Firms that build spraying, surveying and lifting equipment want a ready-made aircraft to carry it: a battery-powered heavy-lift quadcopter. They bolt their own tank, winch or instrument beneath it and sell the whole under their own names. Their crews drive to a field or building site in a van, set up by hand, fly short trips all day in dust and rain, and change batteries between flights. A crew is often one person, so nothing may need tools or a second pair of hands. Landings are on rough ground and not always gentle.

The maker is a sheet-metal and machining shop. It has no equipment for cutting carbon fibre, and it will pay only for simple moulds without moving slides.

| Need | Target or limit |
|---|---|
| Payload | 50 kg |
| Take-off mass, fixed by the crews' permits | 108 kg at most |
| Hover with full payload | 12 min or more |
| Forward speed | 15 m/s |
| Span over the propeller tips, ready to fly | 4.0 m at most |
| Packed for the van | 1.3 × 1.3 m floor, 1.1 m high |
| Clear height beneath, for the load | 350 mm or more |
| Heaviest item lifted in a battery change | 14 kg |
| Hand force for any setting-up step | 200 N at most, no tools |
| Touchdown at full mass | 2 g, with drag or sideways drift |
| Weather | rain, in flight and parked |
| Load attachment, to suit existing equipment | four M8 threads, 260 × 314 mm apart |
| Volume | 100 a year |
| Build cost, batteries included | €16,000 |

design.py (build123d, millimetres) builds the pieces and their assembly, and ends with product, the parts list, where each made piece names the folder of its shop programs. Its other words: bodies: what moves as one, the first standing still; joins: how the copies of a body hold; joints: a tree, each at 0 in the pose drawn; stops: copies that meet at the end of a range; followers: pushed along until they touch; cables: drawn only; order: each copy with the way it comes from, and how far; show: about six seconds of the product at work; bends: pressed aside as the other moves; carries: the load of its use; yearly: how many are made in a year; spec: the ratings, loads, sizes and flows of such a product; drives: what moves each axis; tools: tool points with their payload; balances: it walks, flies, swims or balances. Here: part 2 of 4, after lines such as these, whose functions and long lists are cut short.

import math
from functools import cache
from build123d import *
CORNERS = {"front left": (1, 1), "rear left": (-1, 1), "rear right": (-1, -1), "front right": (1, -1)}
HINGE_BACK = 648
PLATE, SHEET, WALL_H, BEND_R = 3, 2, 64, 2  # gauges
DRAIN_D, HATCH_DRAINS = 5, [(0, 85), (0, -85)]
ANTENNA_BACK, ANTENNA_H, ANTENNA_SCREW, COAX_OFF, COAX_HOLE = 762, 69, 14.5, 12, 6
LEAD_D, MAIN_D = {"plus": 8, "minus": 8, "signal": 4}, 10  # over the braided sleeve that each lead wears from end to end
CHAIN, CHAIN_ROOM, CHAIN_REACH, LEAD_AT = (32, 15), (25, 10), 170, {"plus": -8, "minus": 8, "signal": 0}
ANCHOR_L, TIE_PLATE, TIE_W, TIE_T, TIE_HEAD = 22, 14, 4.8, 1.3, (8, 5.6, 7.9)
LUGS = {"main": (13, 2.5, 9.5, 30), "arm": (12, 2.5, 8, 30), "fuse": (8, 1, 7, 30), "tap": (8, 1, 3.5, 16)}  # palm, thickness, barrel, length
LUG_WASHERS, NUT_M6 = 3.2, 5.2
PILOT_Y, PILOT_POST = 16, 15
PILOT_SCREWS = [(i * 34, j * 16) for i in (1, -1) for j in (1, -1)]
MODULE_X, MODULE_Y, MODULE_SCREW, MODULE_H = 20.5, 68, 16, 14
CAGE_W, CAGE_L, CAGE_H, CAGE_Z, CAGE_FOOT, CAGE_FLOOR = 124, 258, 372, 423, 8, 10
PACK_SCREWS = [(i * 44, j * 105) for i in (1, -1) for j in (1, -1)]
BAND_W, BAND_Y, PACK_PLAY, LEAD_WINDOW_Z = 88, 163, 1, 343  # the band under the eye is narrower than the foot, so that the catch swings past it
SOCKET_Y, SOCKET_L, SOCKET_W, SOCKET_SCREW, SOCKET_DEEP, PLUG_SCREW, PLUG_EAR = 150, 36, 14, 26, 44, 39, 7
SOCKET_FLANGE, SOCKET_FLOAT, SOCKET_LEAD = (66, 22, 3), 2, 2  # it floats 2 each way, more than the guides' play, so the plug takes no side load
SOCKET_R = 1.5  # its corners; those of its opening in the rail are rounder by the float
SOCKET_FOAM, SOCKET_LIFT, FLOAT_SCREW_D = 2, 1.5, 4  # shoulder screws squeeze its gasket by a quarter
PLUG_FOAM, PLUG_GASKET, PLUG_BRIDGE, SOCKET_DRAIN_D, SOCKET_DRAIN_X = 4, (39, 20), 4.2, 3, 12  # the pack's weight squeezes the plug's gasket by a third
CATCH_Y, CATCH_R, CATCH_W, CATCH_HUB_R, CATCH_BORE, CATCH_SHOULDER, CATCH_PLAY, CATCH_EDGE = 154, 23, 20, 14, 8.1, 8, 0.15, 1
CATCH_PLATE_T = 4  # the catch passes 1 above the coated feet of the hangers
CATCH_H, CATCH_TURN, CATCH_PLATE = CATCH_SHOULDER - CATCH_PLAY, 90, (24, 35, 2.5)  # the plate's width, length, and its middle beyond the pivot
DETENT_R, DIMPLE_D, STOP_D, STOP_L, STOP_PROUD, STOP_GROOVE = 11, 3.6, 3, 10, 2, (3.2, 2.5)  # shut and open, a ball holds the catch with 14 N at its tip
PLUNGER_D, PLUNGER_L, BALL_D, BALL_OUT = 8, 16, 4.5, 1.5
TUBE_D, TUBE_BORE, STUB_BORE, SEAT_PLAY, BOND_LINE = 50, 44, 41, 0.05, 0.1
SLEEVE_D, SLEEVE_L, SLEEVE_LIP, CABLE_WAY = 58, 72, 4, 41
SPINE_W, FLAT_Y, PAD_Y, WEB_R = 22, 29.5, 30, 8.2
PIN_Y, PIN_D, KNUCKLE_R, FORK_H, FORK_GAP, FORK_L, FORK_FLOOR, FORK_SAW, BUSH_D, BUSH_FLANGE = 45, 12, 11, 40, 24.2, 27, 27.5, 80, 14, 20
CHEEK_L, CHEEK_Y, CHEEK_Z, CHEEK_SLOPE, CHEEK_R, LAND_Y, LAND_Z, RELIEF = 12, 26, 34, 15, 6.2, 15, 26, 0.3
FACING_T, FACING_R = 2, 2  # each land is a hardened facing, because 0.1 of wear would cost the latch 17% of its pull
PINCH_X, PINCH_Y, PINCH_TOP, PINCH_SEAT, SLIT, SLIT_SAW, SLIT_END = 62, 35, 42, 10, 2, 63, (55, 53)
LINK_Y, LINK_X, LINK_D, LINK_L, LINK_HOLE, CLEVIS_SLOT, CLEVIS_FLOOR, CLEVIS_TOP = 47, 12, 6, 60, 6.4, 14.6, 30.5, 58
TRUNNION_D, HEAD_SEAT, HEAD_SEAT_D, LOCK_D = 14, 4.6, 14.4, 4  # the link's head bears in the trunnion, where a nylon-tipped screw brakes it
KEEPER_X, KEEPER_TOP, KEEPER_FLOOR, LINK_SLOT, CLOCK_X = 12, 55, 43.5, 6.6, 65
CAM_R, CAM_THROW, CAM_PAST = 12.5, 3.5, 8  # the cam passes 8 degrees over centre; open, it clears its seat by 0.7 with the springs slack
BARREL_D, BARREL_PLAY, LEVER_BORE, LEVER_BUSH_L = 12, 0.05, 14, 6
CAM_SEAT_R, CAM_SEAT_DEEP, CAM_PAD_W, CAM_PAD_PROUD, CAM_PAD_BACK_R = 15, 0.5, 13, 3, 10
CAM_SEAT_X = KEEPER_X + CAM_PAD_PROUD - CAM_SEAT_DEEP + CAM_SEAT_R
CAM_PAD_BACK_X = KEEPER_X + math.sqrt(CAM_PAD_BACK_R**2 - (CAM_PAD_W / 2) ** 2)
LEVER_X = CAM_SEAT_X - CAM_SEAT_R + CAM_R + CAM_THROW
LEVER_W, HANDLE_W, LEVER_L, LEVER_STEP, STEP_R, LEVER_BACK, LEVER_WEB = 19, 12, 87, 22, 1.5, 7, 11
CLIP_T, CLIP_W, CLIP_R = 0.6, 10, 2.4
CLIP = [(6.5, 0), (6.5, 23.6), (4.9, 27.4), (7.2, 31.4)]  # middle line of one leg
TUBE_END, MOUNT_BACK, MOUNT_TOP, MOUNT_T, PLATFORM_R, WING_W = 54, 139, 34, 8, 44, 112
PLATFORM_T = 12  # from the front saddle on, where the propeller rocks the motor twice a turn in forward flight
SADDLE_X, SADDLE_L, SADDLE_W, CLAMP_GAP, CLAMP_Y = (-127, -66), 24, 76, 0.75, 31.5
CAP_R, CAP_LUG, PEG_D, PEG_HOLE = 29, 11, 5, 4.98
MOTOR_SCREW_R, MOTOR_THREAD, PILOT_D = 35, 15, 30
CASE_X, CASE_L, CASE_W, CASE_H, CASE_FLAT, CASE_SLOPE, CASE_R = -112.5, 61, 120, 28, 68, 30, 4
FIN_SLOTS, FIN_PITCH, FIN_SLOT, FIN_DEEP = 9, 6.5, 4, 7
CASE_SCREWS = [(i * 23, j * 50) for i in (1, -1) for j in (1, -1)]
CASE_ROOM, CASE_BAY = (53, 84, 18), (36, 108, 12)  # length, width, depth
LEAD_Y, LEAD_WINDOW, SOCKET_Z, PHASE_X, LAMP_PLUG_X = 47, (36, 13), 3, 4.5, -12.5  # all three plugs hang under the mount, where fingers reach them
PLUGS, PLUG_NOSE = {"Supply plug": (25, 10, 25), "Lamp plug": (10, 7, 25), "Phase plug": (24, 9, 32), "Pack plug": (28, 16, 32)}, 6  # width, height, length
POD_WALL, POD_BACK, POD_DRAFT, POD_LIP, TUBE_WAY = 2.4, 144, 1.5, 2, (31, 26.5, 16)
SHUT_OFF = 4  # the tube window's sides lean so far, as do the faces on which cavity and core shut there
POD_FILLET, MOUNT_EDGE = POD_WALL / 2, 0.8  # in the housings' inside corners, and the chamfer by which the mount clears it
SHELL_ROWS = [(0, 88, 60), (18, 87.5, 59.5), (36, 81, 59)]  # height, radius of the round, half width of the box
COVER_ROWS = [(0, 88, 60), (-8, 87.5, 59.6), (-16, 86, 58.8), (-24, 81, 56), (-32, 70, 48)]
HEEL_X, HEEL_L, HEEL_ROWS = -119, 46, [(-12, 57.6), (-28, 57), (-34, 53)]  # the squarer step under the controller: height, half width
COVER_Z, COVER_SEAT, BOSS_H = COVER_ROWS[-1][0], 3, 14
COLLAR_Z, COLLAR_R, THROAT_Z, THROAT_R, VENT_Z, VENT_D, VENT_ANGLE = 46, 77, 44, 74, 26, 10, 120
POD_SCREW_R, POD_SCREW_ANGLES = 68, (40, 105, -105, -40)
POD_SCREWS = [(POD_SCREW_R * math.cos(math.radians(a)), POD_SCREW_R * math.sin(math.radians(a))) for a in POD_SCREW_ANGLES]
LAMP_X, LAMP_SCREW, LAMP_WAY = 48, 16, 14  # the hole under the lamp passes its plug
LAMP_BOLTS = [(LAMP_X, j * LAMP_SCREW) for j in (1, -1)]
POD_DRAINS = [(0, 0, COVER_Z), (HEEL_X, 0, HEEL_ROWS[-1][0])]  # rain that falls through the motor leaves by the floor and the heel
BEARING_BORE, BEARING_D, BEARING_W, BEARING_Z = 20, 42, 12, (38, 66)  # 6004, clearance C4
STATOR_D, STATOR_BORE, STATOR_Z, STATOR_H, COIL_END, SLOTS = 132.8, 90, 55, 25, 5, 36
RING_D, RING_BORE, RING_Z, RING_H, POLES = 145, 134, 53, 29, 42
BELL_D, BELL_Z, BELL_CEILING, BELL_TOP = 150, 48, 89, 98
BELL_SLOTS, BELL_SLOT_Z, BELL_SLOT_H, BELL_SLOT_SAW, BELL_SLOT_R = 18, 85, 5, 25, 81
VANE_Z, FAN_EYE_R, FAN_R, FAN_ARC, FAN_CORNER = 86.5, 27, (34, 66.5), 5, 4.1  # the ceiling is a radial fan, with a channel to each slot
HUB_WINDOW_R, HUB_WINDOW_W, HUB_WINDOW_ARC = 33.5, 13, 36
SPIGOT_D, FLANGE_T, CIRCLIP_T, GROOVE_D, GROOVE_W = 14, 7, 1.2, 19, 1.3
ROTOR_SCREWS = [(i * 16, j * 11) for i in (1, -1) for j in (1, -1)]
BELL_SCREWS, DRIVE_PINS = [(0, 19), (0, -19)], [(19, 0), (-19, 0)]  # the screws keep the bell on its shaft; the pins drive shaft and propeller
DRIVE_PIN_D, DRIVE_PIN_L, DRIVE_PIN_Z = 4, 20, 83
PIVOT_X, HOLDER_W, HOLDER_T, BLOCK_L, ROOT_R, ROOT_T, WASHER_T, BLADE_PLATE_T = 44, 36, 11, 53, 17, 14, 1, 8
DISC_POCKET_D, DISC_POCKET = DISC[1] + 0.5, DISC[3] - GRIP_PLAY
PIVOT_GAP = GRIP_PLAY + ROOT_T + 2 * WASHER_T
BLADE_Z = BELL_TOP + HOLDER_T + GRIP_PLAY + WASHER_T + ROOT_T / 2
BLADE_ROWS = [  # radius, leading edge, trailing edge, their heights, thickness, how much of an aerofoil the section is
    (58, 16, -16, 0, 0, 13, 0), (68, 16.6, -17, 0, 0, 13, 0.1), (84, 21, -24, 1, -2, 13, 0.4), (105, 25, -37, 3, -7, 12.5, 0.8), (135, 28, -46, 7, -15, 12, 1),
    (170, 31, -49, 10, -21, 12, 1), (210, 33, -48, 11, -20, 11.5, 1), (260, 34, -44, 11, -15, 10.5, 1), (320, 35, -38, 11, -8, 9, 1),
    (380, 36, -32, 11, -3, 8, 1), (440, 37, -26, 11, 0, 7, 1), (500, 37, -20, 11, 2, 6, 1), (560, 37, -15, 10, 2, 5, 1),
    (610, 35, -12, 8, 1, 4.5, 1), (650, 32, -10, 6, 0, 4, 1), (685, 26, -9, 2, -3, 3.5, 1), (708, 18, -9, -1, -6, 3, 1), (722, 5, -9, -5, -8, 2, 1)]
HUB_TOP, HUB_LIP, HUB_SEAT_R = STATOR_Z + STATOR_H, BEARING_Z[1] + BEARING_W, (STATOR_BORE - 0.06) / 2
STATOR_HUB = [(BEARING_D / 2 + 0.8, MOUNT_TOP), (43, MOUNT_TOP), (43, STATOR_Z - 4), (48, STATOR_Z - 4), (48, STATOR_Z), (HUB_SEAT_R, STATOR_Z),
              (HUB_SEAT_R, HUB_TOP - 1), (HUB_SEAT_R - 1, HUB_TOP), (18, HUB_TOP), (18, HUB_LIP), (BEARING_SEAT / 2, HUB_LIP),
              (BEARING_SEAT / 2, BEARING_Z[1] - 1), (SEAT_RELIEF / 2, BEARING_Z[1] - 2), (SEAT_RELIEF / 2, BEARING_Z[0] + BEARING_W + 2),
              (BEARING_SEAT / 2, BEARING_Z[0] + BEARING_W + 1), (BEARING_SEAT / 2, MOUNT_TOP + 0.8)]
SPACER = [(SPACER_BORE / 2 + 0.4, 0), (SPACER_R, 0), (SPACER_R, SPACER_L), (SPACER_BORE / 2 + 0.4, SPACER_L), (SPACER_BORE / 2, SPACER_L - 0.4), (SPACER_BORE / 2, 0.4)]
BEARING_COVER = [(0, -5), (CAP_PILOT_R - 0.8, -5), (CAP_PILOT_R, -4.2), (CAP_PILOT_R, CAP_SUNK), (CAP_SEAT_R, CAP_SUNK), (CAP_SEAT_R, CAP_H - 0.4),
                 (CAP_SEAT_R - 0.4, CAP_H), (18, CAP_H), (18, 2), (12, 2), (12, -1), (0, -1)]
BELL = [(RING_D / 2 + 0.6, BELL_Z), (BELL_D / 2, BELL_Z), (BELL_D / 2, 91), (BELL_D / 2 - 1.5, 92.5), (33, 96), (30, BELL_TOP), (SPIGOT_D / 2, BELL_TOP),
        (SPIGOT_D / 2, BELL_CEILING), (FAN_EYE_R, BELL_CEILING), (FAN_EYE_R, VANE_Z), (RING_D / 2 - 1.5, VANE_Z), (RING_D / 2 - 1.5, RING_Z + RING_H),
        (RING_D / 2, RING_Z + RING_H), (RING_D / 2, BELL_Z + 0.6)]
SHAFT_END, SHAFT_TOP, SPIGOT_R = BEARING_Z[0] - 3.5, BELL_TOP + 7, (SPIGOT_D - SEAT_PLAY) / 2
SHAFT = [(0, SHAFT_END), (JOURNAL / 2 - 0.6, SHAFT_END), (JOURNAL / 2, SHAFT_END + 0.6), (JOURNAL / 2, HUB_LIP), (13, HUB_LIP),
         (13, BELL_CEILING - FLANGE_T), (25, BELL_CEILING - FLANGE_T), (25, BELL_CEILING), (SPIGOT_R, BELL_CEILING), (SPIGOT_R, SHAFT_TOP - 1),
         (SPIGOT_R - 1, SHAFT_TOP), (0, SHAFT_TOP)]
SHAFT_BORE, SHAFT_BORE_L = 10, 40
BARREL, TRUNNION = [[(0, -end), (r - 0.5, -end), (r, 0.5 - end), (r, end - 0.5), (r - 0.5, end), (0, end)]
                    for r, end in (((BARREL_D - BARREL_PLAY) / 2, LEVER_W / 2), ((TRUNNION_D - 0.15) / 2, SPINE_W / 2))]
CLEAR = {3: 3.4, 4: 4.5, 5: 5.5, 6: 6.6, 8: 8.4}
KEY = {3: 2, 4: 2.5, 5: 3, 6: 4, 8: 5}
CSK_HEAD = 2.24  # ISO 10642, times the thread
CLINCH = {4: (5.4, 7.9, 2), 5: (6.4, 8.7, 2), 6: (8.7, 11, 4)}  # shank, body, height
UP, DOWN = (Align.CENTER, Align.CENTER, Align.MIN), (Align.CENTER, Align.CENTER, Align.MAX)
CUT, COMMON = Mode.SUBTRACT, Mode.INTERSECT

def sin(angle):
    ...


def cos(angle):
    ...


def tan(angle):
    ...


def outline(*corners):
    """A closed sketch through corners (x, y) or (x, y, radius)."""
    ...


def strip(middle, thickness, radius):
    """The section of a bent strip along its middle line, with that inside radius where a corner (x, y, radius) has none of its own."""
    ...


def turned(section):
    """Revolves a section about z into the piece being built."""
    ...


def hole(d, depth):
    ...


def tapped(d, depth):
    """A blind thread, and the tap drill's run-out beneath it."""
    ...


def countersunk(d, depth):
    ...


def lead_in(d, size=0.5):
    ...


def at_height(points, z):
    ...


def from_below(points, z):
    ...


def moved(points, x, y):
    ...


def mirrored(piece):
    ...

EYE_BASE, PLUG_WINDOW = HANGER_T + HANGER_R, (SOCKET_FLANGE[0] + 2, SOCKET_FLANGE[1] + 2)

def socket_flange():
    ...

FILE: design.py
def catch_plan():
    with BuildSketch() as plan:
        Circle(CATCH_R)
        Rectangle(2 * CATCH_R, CATCH_W, mode=COMMON)
        Circle(CATCH_HUB_R)
        fillet([v for v in plan.vertices() if abs(v.Y) > 1 and abs(v.X) > CATCH_HUB_R], 2)
        fillet([v for v in plan.vertices() if abs(abs(v.Y) - CATCH_W / 2) < 0.01 and abs(v.X) < CATCH_HUB_R], 6.2)
    return plan.sketch


DIMPLES = [(DETENT_R * sin(a), DETENT_R * cos(a)) for a in (0, CATCH_TURN)]
GROOVE_ENDS = (-90 - CATCH_TURN, -90)


def stop_groove():
    with BuildSketch() as groove:
        SlotArc(Edge.make_circle(DETENT_R, start_angle=GROOVE_ENDS[0], end_angle=GROOVE_ENDS[1]), STOP_GROOVE[0])
    return groove.sketch


@cache
def make_pack_catch():
    """A quarter-turn catch over the feet of both packs' hangers, with a dimple for the ball and a stop at each end of its turn."""
    with BuildPart() as catch:
        extrude(catch_plan(), CATCH_H)
        chamfer(catch.edges().group_by(Axis.Z)[0], CATCH_EDGE)
        Cylinder(CATCH_BORE / 2, CATCH_H, align=UP, mode=CUT)
        extrude(stop_groove(), STOP_GROOVE[1], dir=(0, 0, 1), mode=CUT)
        with Locations(DIMPLES):
            Cone(DIMPLE_D / 2, 0, DIMPLE_D / 2, align=UP, mode=CUT)
    return catch.part


def catch_plate_blank():
    with BuildSketch() as blank:
        with Locations((0, CATCH_PLATE[2])):
            RectangleRounded(*CATCH_PLATE[:2], 4)
    return blank.sketch


@cache
def make_catch_plate():
    """Thicker than the hangers' feet; it carries the plunger and the stop pin, and the pivot screw's shoulder seats on it."""
    with BuildPart() as plate:
        extrude(catch_plate_blank(), CATCH_PLATE_T)
        for y, d in ((0, 6.1), (DETENT_R, PLUNGER_D), (-DETENT_R, STOP_D - 0.02)):
            with Locations((0, y, CATCH_PLATE_T)):
                hole(d, CATCH_PLATE_T)
    return plate.part


# ---------------------------------------------------------------- fold hinge and latch


def hinge_plan(lug):
    """A hinge half seen along its pin, with that latch lug."""
    heel = (KNUCKLE_R * cos(30), PIN_Y + KNUCKLE_R * sin(30))
    with BuildSketch() as plan:
        add(outline((0, PIN_Y), *lug, (SLEEVE_L, -PAD_Y), (SLEEVE_L, PINCH_TOP, 7), (56, PINCH_TOP, 6), (50, FLAT_Y, WEB_R),
                    (heel[0] + (heel[1] - FLAT_Y) * tan(30), FLAT_Y, WEB_R), heel))
        with Locations((0, PIN_Y)):
            Circle(KNUCKLE_R)
        fillet(plan.vertices().sort_by_distance((0, PIN_Y - KNUCKLE_R, 0))[0], WEB_R)
    return plan.sketch


def fork_plan():
    return hinge_plan([(0, -CLEVIS_TOP, 8), (LINK_X + 11, -CLEVIS_TOP, 11), (LINK_X + 11, -PAD_Y, WEB_R)])


def tongue_plan():
    with BuildSketch() as seat:
        with Locations((CAM_PAD_BACK_X, -LINK_Y)):
            Circle(CAM_PAD_BACK_R)
        split(bisect_by=Plane.YZ.offset(KEEPER_X + 0.5), keep=Keep.BOTTOM)
    with BuildSketch() as plan:
        add(hinge_plan([(0, -KEEPER_TOP, 5), (KEEPER_X, -KEEPER_TOP, 1), (KEEPER_X, -PAD_Y, WEB_R)]))
        add(seat.sketch, mode=CUT)
    return plan.sketch


def sleeve_section(knuckle_h=SPINE_W):
    """A hinge half seen along the arm: the sleeve with a spine to each side."""
    with BuildSketch() as section:
        Circle(SLEEVE_D / 2)
        Rectangle(CLEVIS_TOP + 1, SPINE_W, align=(Align.MAX, Align.CENTER))
        Rectangle(PIN_Y + KNUCKLE_R + 1, knuckle_h, align=(Align.MIN, Align.CENTER))
        fillet([v for v in section.vertices() if abs(math.hypot(v.X, v.Y) - SLEEVE_D / 2) < 0.01 and abs(v.Y) > 1], WEB_R)
    return section.sketch


def cheek_section(knuckle_h=SPINE_W):
    """Next to the split face the sleeve rises toward the pin, to carry the lands."""
    y, z = -SLEEVE_D / 2 * sin(CHEEK_SLOPE), SLEEVE_D / 2 * cos(CHEEK_SLOPE)
    with BuildSketch() as section:
        add(sleeve_section(knuckle_h))
        right = [(y, z), (y + (CHEEK_Z - z) / tan(CHEEK_SLOPE), CHEEK_Z, 3), (CHEEK_Y, CHEEK_Z, 1), (CHEEK_Y, knuckle_h / 2, CHEEK_R), (PIN_Y, knuckle_h / 2)]
        add(outline(*right, *[(c[0], -c[1], *c[2:]) for c in right[::-1]]))
    return section.sketch


def face_relief():
    """All of the split face but the knuckle; the lands' facings stand proud of it."""
    end = PIN_Y - math.sqrt(KNUCKLE_R * (KNUCKLE_R + 2 * WEB_R))
    half = [(-CLEVIS_TOP - 6, CHEEK_Z + 6), (end, CHEEK_Z + 6)]
    return Plane.YZ * outline(*half, *[(c[0], -c[1], *c[2:]) for c in half[::-1]])


def facing_seat(k):
    """The upper (1) or lower (-1) facing's seat, open to the cheek's outer edges."""
    y, z = CHEEK_Y + 1, k * (CHEEK_Z + 1)
    return Plane.YZ * outline((LAND_Y, k * LAND_Z, FACING_R), (y, k * LAND_Z), (y, z), (LAND_Y, z))


def sleeve_features():
    """What fork and tongue share: lands, tube seat, cable way, slit clamp and clocking screw."""
    extrude(face_relief(), RELIEF, dir=(1, 0, 0), mode=CUT)
    for k in (1, -1):
        extrude(facing_seat(k), FACING_T, dir=(1, 0, 0), mode=CUT)
    with Locations(Location((SLEEVE_L, 0, 0), (0, 90, 0))):
        hole(TUBE_D, SLEEVE_L - SLEEVE_LIP)
        hole(CABLE_WAY, SLEEVE_L)
        lead_in(TUBE_D, 0.8)
    with Locations(Location((0, 0, 0), (0, -90, 0))):
        lead_in(CABLE_WAY, 1)
    with BuildSketch() as slit:
        with Locations((SLIT_END[0] + 20, SLIT_END[1])):
            SlotCenterToCenter(40, SLIT_SAW)
    extrude(slit.sketch, SLIT / 2, both=True, mode=CUT)
    with Locations((PINCH_X, PINCH_Y, PINCH_SEAT)):
        Cylinder(4.75, 20, align=UP, mode=CUT)
        hole(CLEAR[5], PINCH_SEAT)
        hole(5, 30)
    with Locations(Location((CLOCK_X, -PAD_Y, 0), (90, 0, 0))):
        hole(4, 8)


@cache
def make_hinge_fork():
    with BuildPart() as fork:
        extrude(Plane.YZ * sleeve_section(FORK_H), FORK_L, both=True)
        extrude(Plane.YZ.offset(FORK_L) * sleeve_section(), SLEEVE_L - FORK_L)
        extrude(Plane.YZ * cheek_section(FORK_H), CHEEK_L, dir=(1, 0, 0))
        extrude(fork_plan(), SLEEVE_D, both=True, mode=COMMON)
        with Locations((0, FLAT_Y, 0)):
            Box(2 * FORK_L + 10, 40, FORK_GAP, align=(Align.CENTER, Align.MIN, Align.CENTER), mode=CUT)
        with Locations((0, FORK_FLOOR + FORK_SAW / 2, 0)):  # room for the root of the tongue's eye
            Cylinder(FORK_SAW / 2, FORK_GAP, mode=CUT)
        with Locations((0, -CLEVIS_FLOOR, 0)):
            Box(80, 40, CLEVIS_SLOT, align=(Align.CENTER, Align.MAX, Align.CENTER), mode=CUT)
        with Locations((0, PIN_Y, FORK_H / 2)):
            hole(PIN_D, FORK_H)
        with Locations((LINK_X, -LINK_Y, SPINE_W / 2)):
            hole(TRUNNION_D, SPINE_W)
        sleeve_features()
    return fork.part


@cache
def make_hinge_tongue():
    with BuildPart() as tongue:
        extrude(Plane.YZ * sleeve_section(), SLEEVE_L, both=True)
        extrude(Plane.YZ * cheek_section(), CHEEK_L, dir=(1, 0, 0))
        extrude(tongue_plan(), SLEEVE_D, both=True, mode=COMMON)
        with Locations((0, -KEEPER_FLOOR, 0)):
            Box(80, 40, LINK_SLOT, align=(Align.CENTER, Align.MAX, Align.CENTER), mode=CUT)
        with Locations((0, PIN_Y, SPINE_W / 2)):
            hole(BUSH_D, SPINE_W)
        sleeve_features()
    return tongue.part


@cache
def make_land_facing():
    """Hardened and ground; two on each half of the hinge take the latch's pull."""
    with BuildPart() as facing:
        with BuildSketch(Plane.YZ):
            RectangleRounded(CHEEK_Y - LAND_Y, CHEEK_Z - LAND_Z, FACING_R)
        extrude(amount=FACING_T / 2, both=True)
    return facing.part


def cam_pad_plan(seat_r=CAM_SEAT_R):
    """Origin on the seat's axis. The back is rounder than the seat, so the cam's drag can't slide the pad round in the keeper."""
    with BuildSketch() as plan:
        with Locations((CAM_PAD_BACK_X - CAM_SEAT_X, 0)):
            Circle(CAM_PAD_BACK_R)
        with Locations((KEEPER_X + CAM_PAD_PROUD - CAM_SEAT_X, 0)):
            Rectangle(CAM_PAD_BACK_R, CAM_PAD_W, align=(Align.MAX, Align.CENTER), mode=COMMON)
        Circle(seat_r, mode=CUT)
    return plan.sketch


@cache
def make_cam_pad():
    """The cam's hardened seat, one on each side of the keeper's slot"""
    with BuildPart() as pad:
        extrude(Plane.XY.offset(LINK_SLOT / 2) * cam_pad_plan(), (SPINE_W - LINK_SLOT) / 2, dir=(0, 0, 1))
    return pad.part


def lever_plan():
    """Origin on the barrel. The post lands on the head of the clip's screw."""
    post, reach, face = CLOCK_X - LEVER_X, LINK_Y - PAD_Y - CLIP_T - 4, 5 - LEVER_BACK
    cam = Vector(-CAM_THROW * cos(CAM_PAST), -CAM_THROW * sin(CAM_PAST))
    back, belly = cam + Vector(sin(10), -cos(10)) * CAM_R, cam + Vector(sin(45), cos(45)) * CAM_R
    with BuildSketch() as plan:
        add(outline((back.X, back.Y), (back.X + (-LEVER_BACK - back.Y) / tan(10), -LEVER_BACK, 20), (LEVER_L - 12, -LEVER_BACK, 8),
                    (LEVER_L - 3, -LEVER_BACK - 6, 1.5), (LEVER_L, -LEVER_BACK - 2, 1.5), (LEVER_L - 10, face, 12),
                    (post + 4, face, 4.2), (post + 4, reach, 1), (post - 4, reach, 1), (post - 4, face, 4.2),
                    (belly.X + belly.Y - face, face, 8), (belly.X, belly.Y)))
        with Locations(cam):
            Circle(CAM_R)
    return plan.sketch


@cache
def make_latch_lever():
    with BuildPart() as lever:
        extrude(lever_plan(), LEVER_W / 2, both=True)
        with BuildSketch(Plane.XZ):
            with Locations([(LEVER_STEP, k * (HANDLE_W / 2 + 5)) for k in (1, -1)]):
                RectangleRounded(LEVER_L, 10, STEP_R, align=(Align.MIN, Align.CENTER))
        extrude(amount=20, both=True, mode=CUT)
        with Locations((LEVER_WEB, 0, 0)):
            Box(40, 40, LINK_SLOT, align=(Align.MAX, Align.CENTER, Align.CENTER), mode=CUT)
        Cylinder(LEVER_BORE / 2, LEVER_W, mode=CUT)
    return lever.part


@cache
def make_latch_barrel():
    with BuildPart() as barrel:
        turned(BARREL)
        Cylinder(LINK_D / 2, 2 * BARREL_D, rotation=(0, 90, 0), mode=CUT)
    return barrel.part


@cache
def make_link_trunnion():
    """The link swings with it, slides in it on its springs, and is turned in it to set the latch"""
    with BuildPart() as trunnion:
        turned(TRUNNION)
        with Locations(Location((-HEAD_SEAT, 0, 0), (0, -90, 0))):
            hole(LINK_HOLE, TRUNNION_D)
            Cylinder(HEAD_SEAT_D / 2, TRUNNION_D / 2, align=UP, mode=CUT)
        with Locations((0, 0, SPINE_W / 2)):
            hole(LOCK_D, SPINE_W / 2)
    return trunnion.part


CLIP_LINE = [(-x, z + CLIP_T / 2) for x, z in CLIP[::-1]] + [(x, z + CLIP_T / 2) for x, z in CLIP]


@cache
def make_latch_spring():
    """The safety catch: its lips snap over the lever's handle."""
    with BuildPart() as clip:
        extrude(Plane.YZ * strip(CLIP_LINE, CLIP_T, CLIP_R), CLIP_W / 2, both=True)
        Cylinder(2.1, CLIP_T, align=UP, mode=CUT)
    return clip.part


# ---------------------------------------------------------------- pod

MOTOR_SCREWS = [(i * MOTOR_SCREW_R * cos(45), j * MOTOR_SCREW_R * sin(45)) for i, j in CORNERS.values()]
CLAMP_SCREWS = [(x, j * CLAMP_Y) for x in SADDLE_X for j in (1, -1)]
CASE_BOLTS = moved(CASE_SCREWS, CASE_X, 0)
LEAD_WINDOWS = [(CASE_X, j * LEAD_Y) for j in (1, -1)]
MOUNT_UNDER, CASE_Z, PEG_X = MOUNT_TOP - MOUNT_T, SHELL_ROWS[-1][0], SADDLE_X[1]
PLATFORM_UNDER, PLATFORM_X = MOUNT_TOP - PLATFORM_T, SADDLE_X[1] - SADDLE_L / 2


def mount_plan():
    wing = CASE_X + CASE_L / 2 - 1
    with BuildSketch() as plan:
        half = [(-MOUNT_BACK - 1, WING_W / 2, 5), (wing, WING_W / 2, 5), (wing, SADDLE_W / 2 + 1, 6.5), (0, SADDLE_W / 2 + 1)]
        add(outline(*half, *[(c[0], -c[1], *c[2:]) for c in half[::-1]]))
        Circle(PLATFORM_R)
        fillet([v for v in plan.vertices() if v.X < 0 and abs(math.hypot(v.X, v.Y) - PLATFORM_R) < 0.01], 20)
    return plan.sketch


def platform_plan():
    with BuildSketch() as plan:
        add(mount_plan())
        split(bisect_by=Plane.YZ.offset(PLATFORM_X))
    return plan.sketch


def saddle_plan():
    with BuildSketch() as plan:
        with Locations([(x, 0) for x in SADDLE_X]):
            RectangleRounded(SADDLE_L, SADDLE_W, 3)
    return plan.sketch


def lead_windows():
    with BuildSketch() as windows:
        with Locations(LEAD_WINDOWS):
            RectangleRounded(*LEAD_WINDOW, 4.5)
    return windows.sketch


@cache
def make_motor_mount():
    with BuildPart() as mount:
        extrude(Plane.XY.offset(MOUNT_UNDER) * mount_plan(), MOUNT_T, dir=(0, 0, 1))
        chamfer(mount.edges().group_by(Axis.Z)[-1], MOUNT_EDGE)
        extrude(Plane.XY.offset(PLATFORM_UNDER) * platform_plan(), PLATFORM_T - MOUNT_T, dir=(0, 0, 1))
        extrude(Plane.XY.offset(CLAMP_GAP) * saddle_plan(), MOUNT_UNDER - CLAMP_GAP)
        Cylinder(TUBE_D / 2, 400, rotation=(0, 90, 0), mode=CUT)
        extrude(lead_windows(), MOUNT_TOP, mode=CUT)
        extrude(hub_windows(), MOUNT_TOP, dir=(0, 0, 1), mode=CUT)  # cooling air for the stator
        with Locations((0, 0, MOUNT_TOP)):
            hole(PILOT_D, PLATFORM_T)
            lead_in(PILOT_D)
        with Locations(at_height(MOTOR_SCREWS, MOUNT_TOP)):
            hole(CLEAR[6], PLATFORM_T)
        with Locations(at_height(CASE_BOLTS, MOUNT_TOP)):
            hole(CLEAR[4], MOUNT_T)
        with Locations((PEG_X, 0, MOUNT_TOP)):
            hole(PEG_HOLE, 12)
        with Locations(from_below(CLAMP_SCREWS, CLAMP_GAP)):
            tapped(5, 11)
    return mount.part


def cap_plan():
    with BuildSketch() as plan:
        Circle(CAP_R)
        with Locations((0, -CAP_LUG)):
            Rectangle(SADDLE_W, CAP_LUG, align=(Align.CENTER, Align.MIN))
        with Locations((0, -CLAMP_GAP)):
            Rectangle(2 * SADDLE_W, CAP_R + 1, align=(Align.CENTER, Align.MIN), mode=CUT)
        fillet([v for v in plan.vertices() if abs(v.Y + CAP_LUG) < 0.01 and abs(v.X) < CAP_R], 6.2)
        Circle(TUBE_D / 2, mode=CUT)
    return plan.sketch


CAP_SEAT = CAP_LUG - 1


@cache
def make_clamp_cap():
    with BuildPart() as cap:
        extrude(cap_plan(), SADDLE_L / 2, both=True)
        with Locations([Location((j * CLAMP_Y, -CAP_SEAT, 0), (90, 0, 0)) for j in (1, -1)]):
            hole(CLEAR[5], CAP_SEAT)
            Cylinder(4.5, 20, align=UP, mode=CUT)
    return cap.part


def pod_section(z, radius, half, inset=0):
    """The housing's plan at that height: the round under the motor, blended into the box under the controller."""
    back = POD_BACK - abs(z) * tan(POD_DRAFT) - inset
    with BuildSketch() as section:
        Circle(radius - inset)
        with Locations((-back / 2, 0)):
            RectangleRounded(back, 2 * (half - inset), 7 - inset)
        fillet([v for v in section.vertices() if v.X < 0 and abs(abs(v.Y) - half + inset) < 0.01 and v.X > -radius], 24 + inset)
    return Plane.XY.offset(z) * section.sketch


def tube_way(side):
    """The upper (1) or lower (-1) half of the window round the arm, which also lets in cooling air."""
    half, height, radius = TUBE_WAY
    corners = [(half + POD_LIP * tan(SHUT_OFF), -side * POD_LIP), (half - height * tan(SHUT_OFF), side * height, radius)]
    with BuildPart() as window:
        extrude(Plane.YZ.offset(-POD_BACK - 4) * outline(*corners, *[(-c[0], *c[1:]) for c in corners[::-1]]), POD_WALL + 6, dir=(1, 0, 0))
    return window.part


@cache
def shell_skin():
    """The walls rise to the deck, and the collar stands on it with a rounded foot."""
    _, radius, half = SHELL_ROWS[-1]
    above_deck = [(2 * POD_BACK, CASE_Z), (radius - 0.2, CASE_Z, POD_FILLET), (COLLAR_R, COLLAR_Z), (2 * POD_BACK, COLLAR_Z)]
    with BuildPart() as skin:
        loft([pod_section(*row) for row in [*SHELL_ROWS, (COLLAR_Z, COLLAR_R + 0.4, half - 0.3)]], ruled=True)
        revolve(Plane.XZ * outline(*above_deck), Axis.Z, mode=CUT)
    return skin.part


@cache
def shell_room():
    """What the core leaves hollow: all but the wall, and four screw bosses on ribs."""
    _, radius, half = SHELL_ROWS[-1]
    with BuildPart() as room:
        loft([pod_section(*row, POD_WALL) for row in [*SHELL_ROWS[:-1], (MOUNT_TOP, radius + 0.7, half + 0.05)]], ruled=True)
        fillet(room.edges().group_by(Axis.Z)[-1], POD_FILLET)
        with Locations((0, 0, MOUNT_TOP - POD_WALL)):
            Cone(radius - 1.1, COLLAR_R - 1.6, THROAT_Z - MOUNT_TOP + POD_WALL, align=UP)
        extrude(pod_section(*SHELL_ROWS[0], POD_WALL / 2), POD_LIP + 0.2)
        rib = Plane.YZ.offset(POD_SCREW_R + 2) * outline((0.6, POD_LIP + 0.5), (1.05, COLLAR_Z), (-1.05, COLLAR_Z), (-0.6, POD_LIP + 0.5))
        for angle in POD_SCREW_ANGLES:
            extrude(Rot(0, 0, angle) * rib, 20, dir=(cos(angle), sin(angle), 0), mode=CUT)
        with Locations(POD_SCREWS):
            Cone(3.6, 3.85, BOSS_H, align=UP, mode=CUT)
            Cone(1.45, 1.3, BOSS_H, align=UP)
        extrude(Plane.XY.offset(MOUNT_TOP) * lead_windows(), CASE_Z - MOUNT_TOP)
        with Locations(at_height(CASE_BOLTS, MOUNT_TOP)):
            Cylinder(CLEAR[4] / 2, CASE_Z - MOUNT_TOP, align=UP)
    return room.part


@cache
def shell_throat():
    """The opening round the motor, and the room above each boss."""
    with BuildPart() as throat:
        with Locations((0, 0, THROAT_Z)):
            Cylinder(THROAT_R, COLLAR_Z - THROAT_Z, align=UP)
        for angle in POD_SCREW_ANGLES:
            extrude(Rot(0, 0, angle) * Pos(POD_SCREW_R, 0, BOSS_H) * outline(*[(4.1 * i, 4.1 * j) for i, j in CORNERS.values()]), THROAT_Z - BOSS_H, taper=-3)
    return throat.part


VENTS = [Pos(0, 0, VENT_Z) * Rot(0, 0, j * VENT_ANGLE) * Rot(0, 90, 0) for j in (1, -1)]


@cache
def make_pod_shell():
    """The upper housing; its deck is clamped between the mount and the controller case."""
    with BuildPart() as shell:
        add(shell_skin())
        for hollow in (shell_room(), shell_throat(), tube_way(1)):
            add(hollow, mode=CUT)
        with Locations(VENTS):
            Cylinder(VENT_D / 2, 100, align=UP, mode=CUT)
    return shell.part


def heel_section(z, half, inset=0):
    with BuildSketch() as section:
        with Locations((HEEL_X, 0)):
            RectangleRounded(HEEL_L + 2 * (z * tan(POD_DRAFT) - inset), 2 * (half - inset), 7 - inset)
    return Plane.XY.offset(z) * section.sketch


@cache
def cover_skin():
    """The outside, with the lip that locates it in the shell and the wells of its screws."""
    with BuildPart() as skin:
        loft([pod_section(*row) for row in COVER_ROWS])
        loft([heel_section(*row) for row in HEEL_ROWS], ruled=True)
        extrude(pod_section(*COVER_ROWS[0], POD_WALL / 2 + 0.1), POD_LIP)
        with Locations(at_height(POD_SCREWS, -COVER_SEAT)):
            Cone(4.3, 3.7, -COVER_Z, align=DOWN, mode=CUT)
    return skin.part


@cache
def cover_room():
    inside = [(z, radius - 0.04 * k**3, half - 0.025 * k**3) for k, (z, radius, half) in enumerate(COVER_ROWS)]
    with BuildPart() as heel:
        loft([heel_section(z + k * POD_WALL / 2, half + k / 2, POD_WALL) for k, (z, half) in enumerate(HEEL_ROWS)], ruled=True)
        fillet(heel.edges().group_by(Axis.Z)[0], POD_FILLET)
    with BuildPart() as room:
        loft([pod_section(*row, POD_WALL) for row in inside])
        split(bisect_by=Plane.XY.offset(COVER_Z + POD_WALL))
        fillet(room.edges().group_by(Axis.Z)[0], POD_FILLET)
        add(heel.part)
        extrude(pod_section(*COVER_ROWS[0], POD_WALL), POD_LIP)
        with Locations(POD_SCREWS):  # screw bosses
            Cone(6.1, 5.5, -COVER_Z, align=DOWN, mode=CUT)
            Cylinder(1.9, COVER_SEAT, align=DOWN)
        with Locations(at_height(LAMP_BOLTS, COVER_Z)):
            Cylinder(CLEAR[3] / 2, POD_WALL, align=UP)
        with Locations((LAMP_X, 0, COVER_Z)):
            Cylinder(LAMP_WAY / 2, POD_WALL, align=UP)
        with Locations(POD_DRAINS):
            Cylinder(DRAIN_D / 2, POD_WALL, align=UP)
    return room.part

@cache
def make_pod_cover():
    with BuildPart() as cover:
        add(cover_skin())
        for hollow in (cover_room(), tube_way(-1)):
            add(hollow, mode=CUT)
    return cover.part


def case_plan():
    with BuildSketch() as plan:
        RectangleRounded(CASE_L, CASE_W, CASE_R)
    return plan.sketch


def case_room(length, width, depth):
    with BuildSketch() as room:
        RectangleRounded(length, width, 5.5)
    return room.sketch


@cache
def make_controller_case():
    eave = CASE_H - (CASE_W - CASE_FLAT) / 2 * tan(CASE_SLOPE)
    with BuildPart() as case:
        extrude(case_plan(), CASE_H)
        roof = [(CASE_W / 2, 0), (CASE_W / 2, eave), (CASE_FLAT / 2, CASE_H)]
        extrude(Plane.YZ * outline(*roof, *[(-y, z) for y, z in roof[::-1]]), CASE_L, both=True, mode=COMMON)
        with Locations((0, 0, CASE_H)):
            with GridLocations(FIN_PITCH, 0, FIN_SLOTS, 1):
                Box(FIN_SLOT, CASE_W, FIN_DEEP, align=DOWN, mode=CUT)
        for room in (CASE_ROOM, CASE_BAY):
            extrude(case_room(*room), room[2], mode=CUT)
        with Locations(from_below(CASE_SCREWS, 0)):
            tapped(4, 9)
    return case.part


# ---------------------------------------------------------------- motor and propeller


def hub_windows():
    with BuildSketch() as windows:
        with PolarLocations(0, 4):
            SlotArc(Edge.make_circle(HUB_WINDOW_R, start_angle=-HUB_WINDOW_ARC / 2, end_angle=HUB_WINDOW_ARC / 2), HUB_WINDOW_W)
    return windows.sketch


@cache
def make_stator_hub():
    with BuildPart() as hub:
        turned(STATOR_HUB)
        extrude(hub_windows(), HUB_TOP, dir=(0, 0, 1), mode=CUT)
        with Locations(from_below(MOTOR_SCREWS, MOUNT_TOP)):
            tapped(6, MOTOR_THREAD)
    return hub.part


@cache
def make_bearing_spacer():
    """Between the inner rings: it carries the thrust to the upper bearing, and backs that ring while the shaft is pressed in."""
    with BuildPart() as spacer:
        turned(SPACER)
    return spacer.part


@cache
def make_bearing_cover():
    """Pressed home against the lower outer ring, it shuts the bore and centres the motor on its mount."""
    with BuildPart() as cover:
        turned(BEARING_COVER)
    return cover.part


FAN_TOP = BELL_SLOT_Z + BELL_SLOT_H
FAN_CORNERS = [(FAN_R[0], 0), *[(FAN_R[1] * cos(FAN_ARC), k * FAN_R[1] * sin(FAN_ARC)) for k in (-1, 1)]]


def fan_channel():
    with BuildSketch() as channel:
        add(outline(*FAN_CORNERS))
        offset(amount=FAN_CORNER)
    return channel.sketch


@cache
def make_rotor_bell():
    with BuildPart() as bell:
        turned(BELL)
        with BuildSketch(Plane.XY.offset(VANE_Z)):
            with PolarLocations(0, BELL_SLOTS):
                add(fan_channel())
        extrude(amount=FAN_TOP - VANE_Z, mode=CUT)
        with Locations((0, 0, BELL_SLOT_Z)):
            with PolarLocations(BELL_SLOT_R, BELL_SLOTS):
                Cylinder(BELL_SLOT_SAW / 2, BELL_SLOT_H, align=UP, mode=CUT)
        with Locations(at_height(ROTOR_SCREWS, BELL_TOP)):
            hole(CLEAR[5], BELL_TOP - BELL_CEILING)
        with Locations(at_height(BELL_SCREWS, BELL_TOP)):
            countersunk(5, BELL_TOP - BELL_CEILING)
        with Locations(at_height(DRIVE_PINS, BELL_TOP)):
            hole(DRIVE_PIN_D + 0.05, BELL_TOP - BELL_CEILING)
    return bell.part


@cache
def make_rotor_shaft():
    with BuildPart() as shaft:
        turned(SHAFT)
        with Locations((0, 0, BEARING_Z[0])):  # groove for a DIN 471 circlip, 20 x 1.2
            Cylinder(BEARING_BORE, GROOVE_W, align=DOWN, mode=CUT)
            Cylinder(GROOVE_D / 2, GROOVE_W, align=DOWN)
        with Locations(from_below([(0, 0)], SHAFT_END)):
            hole(SHAFT_BORE, SHAFT_BORE_L)
        with Locations(at_height(ROTOR_SCREWS + BELL_SCREWS, BELL_CEILING)):
            hole(5, FLANGE_T)
        with Locations(at_height(DRIVE_PINS, BELL_CEILING)):
            hole(DRIVE_PIN_D - 0.02, FLANGE_T)
    return shaft.part


PIVOTS, BALANCE_Z = [(PIVOT_X, 0), (-PIVOT_X, 0)], BLADE_Z - BELL_TOP


def holder_plan():
    with BuildSketch() as plan:
        SlotCenterToCenter(2 * PIVOT_X, HOLDER_W)
    return plan.sketch


@cache
def make_blade_hub():
    """The middle block spaces the plate and stops the blades."""
    top = HOLDER_T + PIVOT_GAP
    with BuildPart() as hub:
        extrude(holder_plan(), HOLDER_T)
        Box(BLOCK_L, HOLDER_W, top, align=UP)
        with Locations((0, 0, top)):
            hole(SPIGOT_D, top)
        with Locations(from_below([(0, 0)], 0)):
            lead_in(SPIGOT_D)
        with Locations(at_height(ROTOR_SCREWS, top)):
            hole(CLEAR[5], top)
        with Locations(at_height(PIVOTS, HOLDER_T)):
            hole(8, HOLDER_T)
            hole(DISC_POCKET_D, DISC_POCKET)
        with Locations(from_below(DRIVE_PINS, 0)):
            hole(DRIVE_PIN_D + 0.1, DRIVE_PIN_Z + DRIVE_PIN_L + 1 - BELL_TOP)
        with Locations((0, 0, BALANCE_Z)):  # balance screws
            Cylinder(3, HOLDER_W, rotation=(90, 0, 0), mode=CUT)
    return hub.part


@cache
def make_blade_plate():
    with BuildPart() as plate:
        extrude(holder_plan(), BLADE_PLATE_T)
        with Locations(at_height(ROTOR_SCREWS, BLADE_PLATE_T)):
            hole(CLEAR[5], BLADE_PLATE_T)
        with Locations(at_height(PIVOTS, BLADE_PLATE_T)):
            hole(8.1, BLADE_PLATE_T)
    return plate.part


def blade_section(radius, lead, trail, lead_z, trail_z, thick, foil):
    """A cambered aerofoil, blended toward the root into a rounded bar."""
    nose, chord = Vector(radius - PIVOT_X, lead, lead_z), Vector(0, trail - lead, trail_z - lead_z)
    up = Vector(0, chord.Z, -chord.Y).normalized()
    points = []
    for angle in range(12, 349, 14):
        t = (1 + cos(angle)) / 2
        wing = 1.48 * math.sqrt(t) - 0.63 * t - 1.76 * t**2 + 1.42 * t**3 - 0.47 * t**4
        bar = 0.5 * (1 - abs(2 * t - 1) ** 3) ** (1 / 3)
        height = math.copysign(thick * (foil * wing + (1 - foil) * bar), 180 - angle) + foil * 0.16 * chord.length * t * (1 - t)
        points.append(nose + chord * t + up * height)
    return Face(Wire([Edge.make_spline(points, parameters=list(range(len(points)))), Edge.make_line(points[-1], points[0])]))


@cache
def make_blade_ccw():
    with BuildPart() as blade:
        loft([blade_section(*row) for row in BLADE_ROWS])
        with BuildSketch():
            Circle(ROOT_R)
            Rectangle(20, 2 * ROOT_R, align=(Align.MIN, Align.CENTER))
            Circle(6.05, mode=CUT)
        extrude(amount=ROOT_T / 2, both=True)
    return blade.part


@cache
def make_blade_cw():
    return mirrored(make_blade_ccw())


# ---------------------------------------------------------------- bought units


@cache
def make_arm_tube(roll):
    """Drilled for the mount's peg and, at that roll, for the tongue's clocking screw. Its outer and inner plies are glass, which keeps the carbon off the aluminium and the leads."""
    with BuildPart() as tube:
        with BuildSketch(Plane.YZ.offset(-TUBE_END)):
            Circle(TUBE_D / 2)
            Circle(TUBE_BORE / 2, mode=CUT)
        extrude(amount=TUBE_END + SLEEVE_LIP - HINGE_BACK)
        with BuildSketch(Plane.YZ.offset(SLEEVE_L - HINGE_BACK)):  # the root is ground for its bond line of epoxy
            Circle(TUBE_D)
            Circle(TUBE_D / 2 - BOND_LINE, mode=CUT)
        extrude(amount=-SLEEVE_L, mode=CUT)
        with Locations((PEG_X, 0, TUBE_D / 2)):
            hole(PEG_D + 0.1, 6)
        with Locations(Pos(CLOCK_X - HINGE_BACK, 0, 0) * Rot(roll + 90, 0, 0) * Pos(0, 0, TUBE_D / 2)):
            hole(4.2, 6)
    return tube.part


@cache
def make_stator_stack():
    with BuildPart() as stack:
        with BuildSketch():
            Circle(STATOR_D / 2)
            Circle(STATOR_BORE / 2, mode=CUT)
            with PolarLocations(57.5, SLOTS):
                Rectangle(12, 5, mode=CUT)
            with PolarLocations(65, SLOTS):
                Rectangle(4, 2, mode=CUT)
        extrude(amount=STATOR_H)
    return stack.part


@cache
def make_stator_windings():
    with BuildPart() as windings:
        with Locations((0, 0, -COIL_END), (0, 0, STATOR_H)):
            Cylinder(63.5, COIL_END, align=UP)
            Cylinder(51.5, COIL_END, align=UP, mode=CUT)
        with PolarLocations(57.5, SLOTS):
            Box(11, 4.6, STATOR_H, align=UP)
    return windings.part


@cache
def make_magnet_ring():
    with BuildPart() as ring:
        with BuildSketch():
            Circle(RING_D / 2 - 0.03)
            Circle(RING_BORE / 2, mode=CUT)
            with PolarLocations(RING_BORE / 2, POLES):
                Rectangle(6, 1.2, mode=CUT)
        extrude(amount=RING_H)
    return ring.part


def plug_nose(name):
    """What enters a socket, below z = 0; one corner is cut off as a key."""
    x, y = PLUGS[name][0] / 2 - 2, PLUGS[name][1] / 2 - 1.5
    with BuildPart() as nose:
        extrude(outline((-x, -y), (x, -y), (x, y - 1.5), (x - 1.5, y), (-x, y)), PLUG_NOSE, dir=(0, 0, -1))
    return nose.part


@cache
def make_plug(name):
    with BuildPart() as plug:
        Box(*PLUGS[name], align=UP)
        add(plug_nose(name))
    return plug.part


CONTROLLER_SOCKETS = {"Supply plug": Location((0, LEAD_Y, SOCKET_Z), (180, 0, 0)), "Phase plug": Location((PHASE_X, -LEAD_Y, SOCKET_Z), (180, 0, 0)),
                      "Lamp plug": Location((LAMP_PLUG_X, -LEAD_Y, SOCKET_Z), (180, 0, 90))}


@cache
def make_motor_controller():
    """Board, with transistors on a thermal pad above, and capacitors and three sockets beneath."""
    with BuildPart() as unit:
        with Locations((0, 0, CASE_BAY[2] - 2)):
            Box(CASE_ROOM[0] - 5, CASE_ROOM[1] - 5, 1.6, align=UP)
            Box(CASE_BAY[0] - 5, CASE_BAY[1] - 5, 1.6, align=UP)
            Box(40, 70, CASE_ROOM[2] - CASE_BAY[2] + 2, align=UP)
        with Locations([(-6, y, 5.6) for y in (-28, -14, 0, 14, 28)]):
            Cylinder(5, 28, rotation=(0, 90, 0))
        with Locations([(0, j * LEAD_Y, SOCKET_Z) for j in (1, -1)]):
            Box(CASE_BAY[0] - 4, 10, 7.5, align=UP)
        for name, place in CONTROLLER_SOCKETS.items():
            add(place * plug_nose(name), mode=CUT)
    return unit.part


@cache
def make_lamp():
    with BuildPart() as lamp:
        with BuildSketch():
            RectangleRounded(28, 52, 8)
        extrude(amount=-14, taper=12)
        fillet(lamp.edges().group_by(Axis.Z)[0], 3)
        with Locations((0, LAMP_SCREW), (0, -LAMP_SCREW)):
            hole(3, 8)
    return lamp.part


PACK_Z, PACK_W, PACK_L = CAGE_FLOOR + SHEET, CAGE_W - 2 * (SHEET + PACK_PLAY), CAGE_L - 2 * (SHEET + PACK_PLAY)
PACK_OUTLET = Location((0, PACK_L / 2, LEAD_WINDOW_Z - PACK_Z), (-90, 0, 0))


@cache
def make_battery_pack():
    """Its outlet is a sunk socket, so it slides into the cage without leads and is plugged in through a window"""
    with BuildPart() as pack:
        with BuildSketch():
            RectangleRounded(PACK_W, PACK_L, 3)
        extrude(amount=CAGE_H - PACK_Z)
        with Locations((-30, 112, CAGE_H - PACK_Z)):  # charging port
            Box(48, 22, 20, align=DOWN, mode=CUT)
        with Locations(from_below(PACK_SCREWS, 0)):
            hole(4, 10)
        add(PACK_OUTLET * plug_nose("Pack plug"), mode=CUT)
        with Locations(PACK_OUTLET * Pos(32.5, 0, 0)):  # power button, behind a slot of the cage
            hole(12, 1)
    return pack.part


SOCKET_MOUTH, SOCKET_TOP = (SOCKET_L - 6, SOCKET_W - 5), SOCKET_LIFT + SOCKET_FLANGE[2]


@cache
def make_battery_plug():
    with BuildPart() as plug:
        Box(2 * PLUG_SCREW + 7, 20, PLUG_EAR, align=UP)
        Box(PLUG_WINDOW[0], 20, PLUG_BRIDGE, align=UP, mode=CUT)
        with Locations((0, 0, PLUG_EAR)):
            Box(SOCKET_L, SOCKET_W, 4, align=UP)
            Box(SOCKET_MOUTH[0] - 0.4, SOCKET_MOUTH[1] - 0.4, 26, align=DOWN)
        chamfer(plug.edges().group_by(Axis.Z)[0], SOCKET_LEAD)
        with Locations((PLUG_SCREW, 0, PLUG_EAR), (-PLUG_SCREW, 0, PLUG_EAR)):
            hole(CLEAR[3], PLUG_EAR)
    return plug.part


@cache
def make_battery_socket():
    """Origin under the flange. With the plug's chamfer, its funnel catches a plug that is 4 off. Each pole's chamber drains into the rail."""
    with BuildPart() as socket:
        with BuildSketch():
            RectangleRounded(SOCKET_L, SOCKET_W, SOCKET_R)
        extrude(amount=-SOCKET_DEEP)
        extrude(socket_flange(), SOCKET_FLANGE[2])
        with Locations((0, 0, SOCKET_FLANGE[2])):
            Box(*SOCKET_MOUTH, 22, align=DOWN, mode=CUT)
        with BuildSketch(Plane.XY.offset(SOCKET_FLANGE[2] - SOCKET_LEAD)):
            Rectangle(*SOCKET_MOUTH)
        extrude(amount=SOCKET_LEAD, taper=-45, mode=CUT)
        with Locations((SOCKET_DRAIN_X, 0), (-SOCKET_DRAIN_X, 0)):
            hole(SOCKET_DRAIN_D, SOCKET_DEEP)
    return socket.part


@cache
def make_antenna():
    with BuildPart() as antenna:
        turned([(0, 0), (18, 0), (18, 2), (11.4, 2), (11.4, 18), (11, 22), (11, ANTENNA_H, 3), (0, ANTENNA_H)])
        with Locations((0, ANTENNA_SCREW, 2), (0, -ANTENNA_SCREW, 2)):
            hole(CLEAR[3], 2)
    return antenna.part


@cache
def make_flight_controller():
    with BuildPart() as unit:
        with BuildSketch():
            RectangleRounded(82, 46, 5)
            with Locations(PILOT_SCREWS):
                Circle(CLEAR[4] / 2, mode=CUT)
        extrude(amount=-2)
        with Locations((0, 0, -3)):
            Box(50, 46, 26)
    return unit.part


@cache
def make_module():
    with BuildPart() as unit:
        with BuildSketch():
            RectangleRounded(40, 44, 3)
        extrude(amount=-MODULE_H)
        with Locations((0, MODULE_SCREW), (0, -MODULE_SCREW)):
            hole(3, 8)
    return unit.part


@cache
def make_lug(kind, screw):
    palm, thick, barrel, length = LUGS[kind]
    with BuildPart() as lug:
        with BuildSketch():
            Circle(palm / 2)
            Rectangle(barrel, screw + 1, align=(Align.CENTER, Align.MIN))
        extrude(amount=thick)
        with Locations(Location((0, screw + 0.5, barrel / 2), (-90, 0, 0))):
            Cylinder(barrel / 2, length - screw - 0.5, align=UP)
        Cylinder(screw / 2 + 0.2, thick, align=UP, mode=CUT)
    return lug.part


@cache
def make_chain_anchor():
    """The energy chain's fixed end, with the plate that the leads are tied to. x lies along the fold pin, z along the arm."""
    with BuildPart() as anchor:
        with BuildSketch():
            Rectangle(*CHAIN)
            Rectangle(*CHAIN_ROOM, mode=CUT)
        extrude(amount=ANCHOR_L / 2, both=True)
        with Locations((0, -CHAIN[1] / 2, -ANCHOR_L / 2)):
            Box(CHAIN_ROOM[0], (CHAIN[1] - CHAIN_ROOM[1]) / 2, TIE_PLATE, align=(Align.CENTER, Align.MIN, Align.MAX))
    return anchor.part


@cache
def make_cable_tie():
    """As drawn tight round the anchor's plate and the leads."""
    half, low, lead = CHAIN_ROOM[0] / 2, -CHAIN[1] / 2, LEAD_D["plus"] / 2
    bundle = outline((-half, low), (half, low), (half, lead, lead), (-half, lead, lead))
    with BuildPart() as tie:
        with BuildSketch():
            offset(bundle, TIE_T)
            add(bundle, mode=CUT)
        extrude(amount=TIE_W / 2, both=True)
        with Locations((0, lead, 0)):
            Box(*TIE_HEAD, align=(Align.CENTER, Align.MIN, Align.CENTER))
    return tie.part


@cache
def make_plunger_body():
    """Its nose is at z = 0."""
    with BuildPart() as body:
        Cylinder(PLUNGER_D / 2, PLUNGER_L, align=DOWN)
        chamfer(body.edges().filter_by(GeomType.CIRCLE), 0.6)
        hole(BALL_D - 0.05, 0.3)
        with Locations((0, 0, -0.3)):
            hole(BALL_D + 0.1, 0.6 * PLUNGER_L)
        with Locations((0, 0, -PLUNGER_L)):
            Box(PLUNGER_D, 1.2, 1.5, align=UP, mode=CUT)
    return body.part


@cache
def make_plunger_ball():
    with BuildPart() as ball:
        with Locations((0, 0, BALL_OUT - BALL_D / 2)):
            Sphere(BALL_D / 2)
    return ball.part


# ---------------------------------------------------------------- standard parts


def shank(d, length):
    turned([(0, 0), (d / 2, 0), (d / 2, 0.5 - length), (d / 2 - 0.5, -length), (0, -length)])


def hex_socket(z, across, depth):
    with BuildSketch(Plane.XY.offset(z)) as socket:
        RegularPolygon(across / 2, 6, major_radius=False)
    extrude(socket.sketch, -depth, mode=CUT)


@cache
def make_cap_screw(d, length):
    with BuildPart() as screw:
        shank(d, length)
        Cylinder({4: 7, 5: 8.5, 6: 10}[d] / 2, d, align=UP)
        hex_socket(d, d - 1, d / 2)
    return screw.part


@cache
def make_button_screw(d, length):
    radius, height = {3: 5.7, 4: 7.6, 5: 9.5, 6: 10.5, 8: 14}[d] / 2, 0.55 * d
    with BuildPart() as screw:
        shank(d, length)
        turned([(0, 0), (radius, 0), (radius, 0.2 * height), (0.8 * radius, 0.65 * height), (0.5 * radius, height), (0, height)])
        hex_socket(height, KEY[d], 0.6 * height)
    return screw.part


@cache
def make_lug_screw():
    """A button screw with its spring washer and plain washer captive."""
    with BuildPart() as screw:
        with Locations((0, 0, LUG_WASHERS)):
            add(make_button_screw(6, 16))
        Cylinder(6, LUG_WASHERS, align=UP)
    return screw.part


@cache
def make_countersunk_screw(d, length):
    with BuildPart() as screw:
        shank(d, length)
        Cone(d / 2, CSK_HEAD * d / 2, (CSK_HEAD - 1) * d / 2, align=DOWN)
        hex_socket(0, KEY[d], 0.4 * d)
    return screw.part


@cache
def make_set_screw(d, length):
    with BuildPart() as screw:
        shank(d, length)
        hex_socket(0, d / 2, 0.6 * d)
    return screw.part


@cache
def make_tapping_screw():
    with BuildPart() as screw:
        turned([(0, -13), (0.4, -13), (1.75, -10.2), (1.75, 0), (3.3, 0), (3.3, 1.7), (2.25, 2.9), (0, 2.9)])
    return screw.part


@cache
def make_shoulder_screw(d, length, thread, thread_l, head, head_h):
    with BuildPart() as screw:
        shank(thread, thread_l)
        Cylinder(d / 2, length, align=UP)
        with Locations((0, 0, length)):
            Cylinder(head / 2, head_h, align=UP)
        hex_socket(length + head_h, d / 2, 0.55 * head_h)
    return screw.part


@cache
def make_nut():
    with BuildPart() as nut:
        with BuildSketch():
            RegularPolygon(5, 6, major_radius=False)
            Circle(3, mode=CUT)
        extrude(amount=NUT_M6)
    return nut.part


@cache
def make_lock_nut():
    with BuildPart() as nut:
        with BuildSketch():
            RegularPolygon(8, 6, major_radius=False)
        extrude(amount=8.4)
        Cylinder(7.5, 11.4, align=UP)
        Cylinder(5, 11.4, align=UP, mode=CUT)
    return nut.part


@cache
def make_hexagon_standoff():
    with BuildPart() as post:
        with BuildSketch():
            RegularPolygon(3.5, 6, major_radius=False)
            Circle(2, mode=CUT)
        extrude(amount=PILOT_POST)
    return post.part


@cache
def make_clinch_nut(d):
    neck, body, height = CLINCH[d]
    with BuildPart() as nut:
        turned([(d / 2, -0.9), (neck / 2, -0.9), (neck / 2, 0), (body / 2, 0), (body / 2, height), (d / 2, height)])
    return nut.part


@cache
def make_rivet_nut():
    """Its closed end keeps a long bolt from the cables in the rail."""
    with BuildPart() as nut:
        turned([(0, -21), (5.45, -21), (5.45, 0), (8, 0), (8, 1.5), (4.5, 1.5), (4.5, -8.5), (4, -8.5), (4, -19.5), (0, -19.5)])
    return nut.part


@cache
def make_ring(bore, outside, height):
    with BuildPart() as ring:
        Cylinder(outside / 2, height, align=UP)
        Cylinder(bore / 2, height, align=UP, mode=CUT)
    return ring.part


@cache
def make_dowel(d, length):
    with BuildPart() as dowel:
        Cylinder(d / 2, length, align=UP)
        chamfer(dowel.edges().filter_by(GeomType.CIRCLE), d / 10)
    return dowel.part


@cache
def make_fold_bush():
    with BuildPart() as bush:
        turned([(PIN_D / 2 + 0.02, -8), (BUSH_D / 2 - 0.2, -8), (BUSH_D / 2, -7.4), (BUSH_D / 2, 0), (BUSH_FLANGE / 2, 0), (BUSH_FLANGE / 2, 1), (PIN_D / 2 + 0.02, 1)])
    return bush.part


@cache
def make_circlip():
    with BuildPart() as clip:
        with BuildSketch():
            with Locations((0, 0.5)):
                Circle(GROOVE_D / 2 + 2.1)
            with Locations((3.8, -11), (-3.8, -11)):
                Circle(2)
                Circle(1, mode=CUT)
            Circle(GROOVE_D / 2, mode=CUT)
            Rectangle(3.6, 20, align=(Align.CENTER, Align.MAX), mode=CUT)
        extrude(amount=CIRCLIP_T)
    return clip.part


@cache
def make_disc_spring(bore, outside, thickness, height):
    """As fitted, standing on its inner edge."""
    with BuildPart() as disc:
        turned([(bore / 2, 0), (outside / 2, height - thickness), (outside / 2, height), (bore / 2, thickness)])
    return disc.part


@cache
def make_rubber_pad():
    with BuildPart() as pad:
        Cone(3.35, 4, 2.2, align=DOWN)
    return pad.part


# ---------------------------------------------------------------- assembly

AT, BODIES, JOINS, JOINTS, STOPS, FOLLOWERS, BENDS, DRIVES, CABLES = {}, {"frame": []}, [], [], [], [], [], [], []
ABOVE, BELOW, FLIP = (0, 0, 1), (0, 0, -1), Rot(180, 0, 0)


def fit(piece, body, *places):
    """Puts copies of a piece on a body, and returns their names."""
    names = [f"{piece}-{len(AT.get(piece, [])) + k + 1}" for k in range(len(places))]
    AT.setdefault(piece, []).extend(places)
    BODIES.setdefault(body, []).extend(names)
    return names


def join(these, those, how):
    JOINS.extend([a, b, how] for a in these for b in those)


def way(place, axis=ABOVE):
    return [round(v, 6) for v in (place * Pos(*axis)).position - place.position]


def put(names, direction=ABOVE, travel=60):
    return {"put": names, "from": list(direction), "travel": travel}


def drive_in(names, travel=40):
    """One step for each way that these screws, nuts or pins come from: along their own axes."""
    ways = {}
    for name in names:
        piece, _, number = name.rpartition("-")
        ways.setdefault(tuple(way(AT[piece][int(number) - 1])), []).append(name)
    return [put(copies, direction, travel) for direction, copies in ways.items()]


def group(name, steps, direction=ABOVE, travel=100):
    return [{"group": name, "steps": steps}, put(["@" + name], direction, travel)]


def hinge(name, on, moves, place, **more):
    JOINTS.append({"name": name, "type": "hinge", "on": on, "moves": moves, "at": list(place.position), "axis": way(place), **more})


def spots(points, z, turn=Rot(0, 0, 0), base=Pos(0, 0, 0)):
    return [base * Pos(x, y, z) * turn for x, y in points]


def rounded(d, *corners):
    """The way of a cable through corners (body, point); each corner is rounded to 3.3 diameters."""
    points = [Vector(*p) for _, p in corners]
    ways = [(b - a).normalized() for a, b in zip(points, points[1:])]
    through = [[corners[0][0], list(points[0]), list(ways[0])]]
    for (body, _), point, a, b in zip(corners[1:], points[1:], ways, ways[1:]):
        reach = 3.3 * d * tan(a.get_angle(b) / 2)
        through += [[body, list(point - a * reach), list(a)], [body, list(point + b * reach), list(b)]] if reach > 0.5 else [[body, list(point), list(a)]]
    return through + [[corners[-1][0], list(points[-1]), list(ways[-1])]]


def cable(d, finish, *corners):
    CABLES.append({"d": d, "finish": finish, "through": rounded(d, *corners)})


def on(body, *points, base=Pos(0, 0, 0)):
    return [(body, (base * Pos(*p)).position) for p in points]
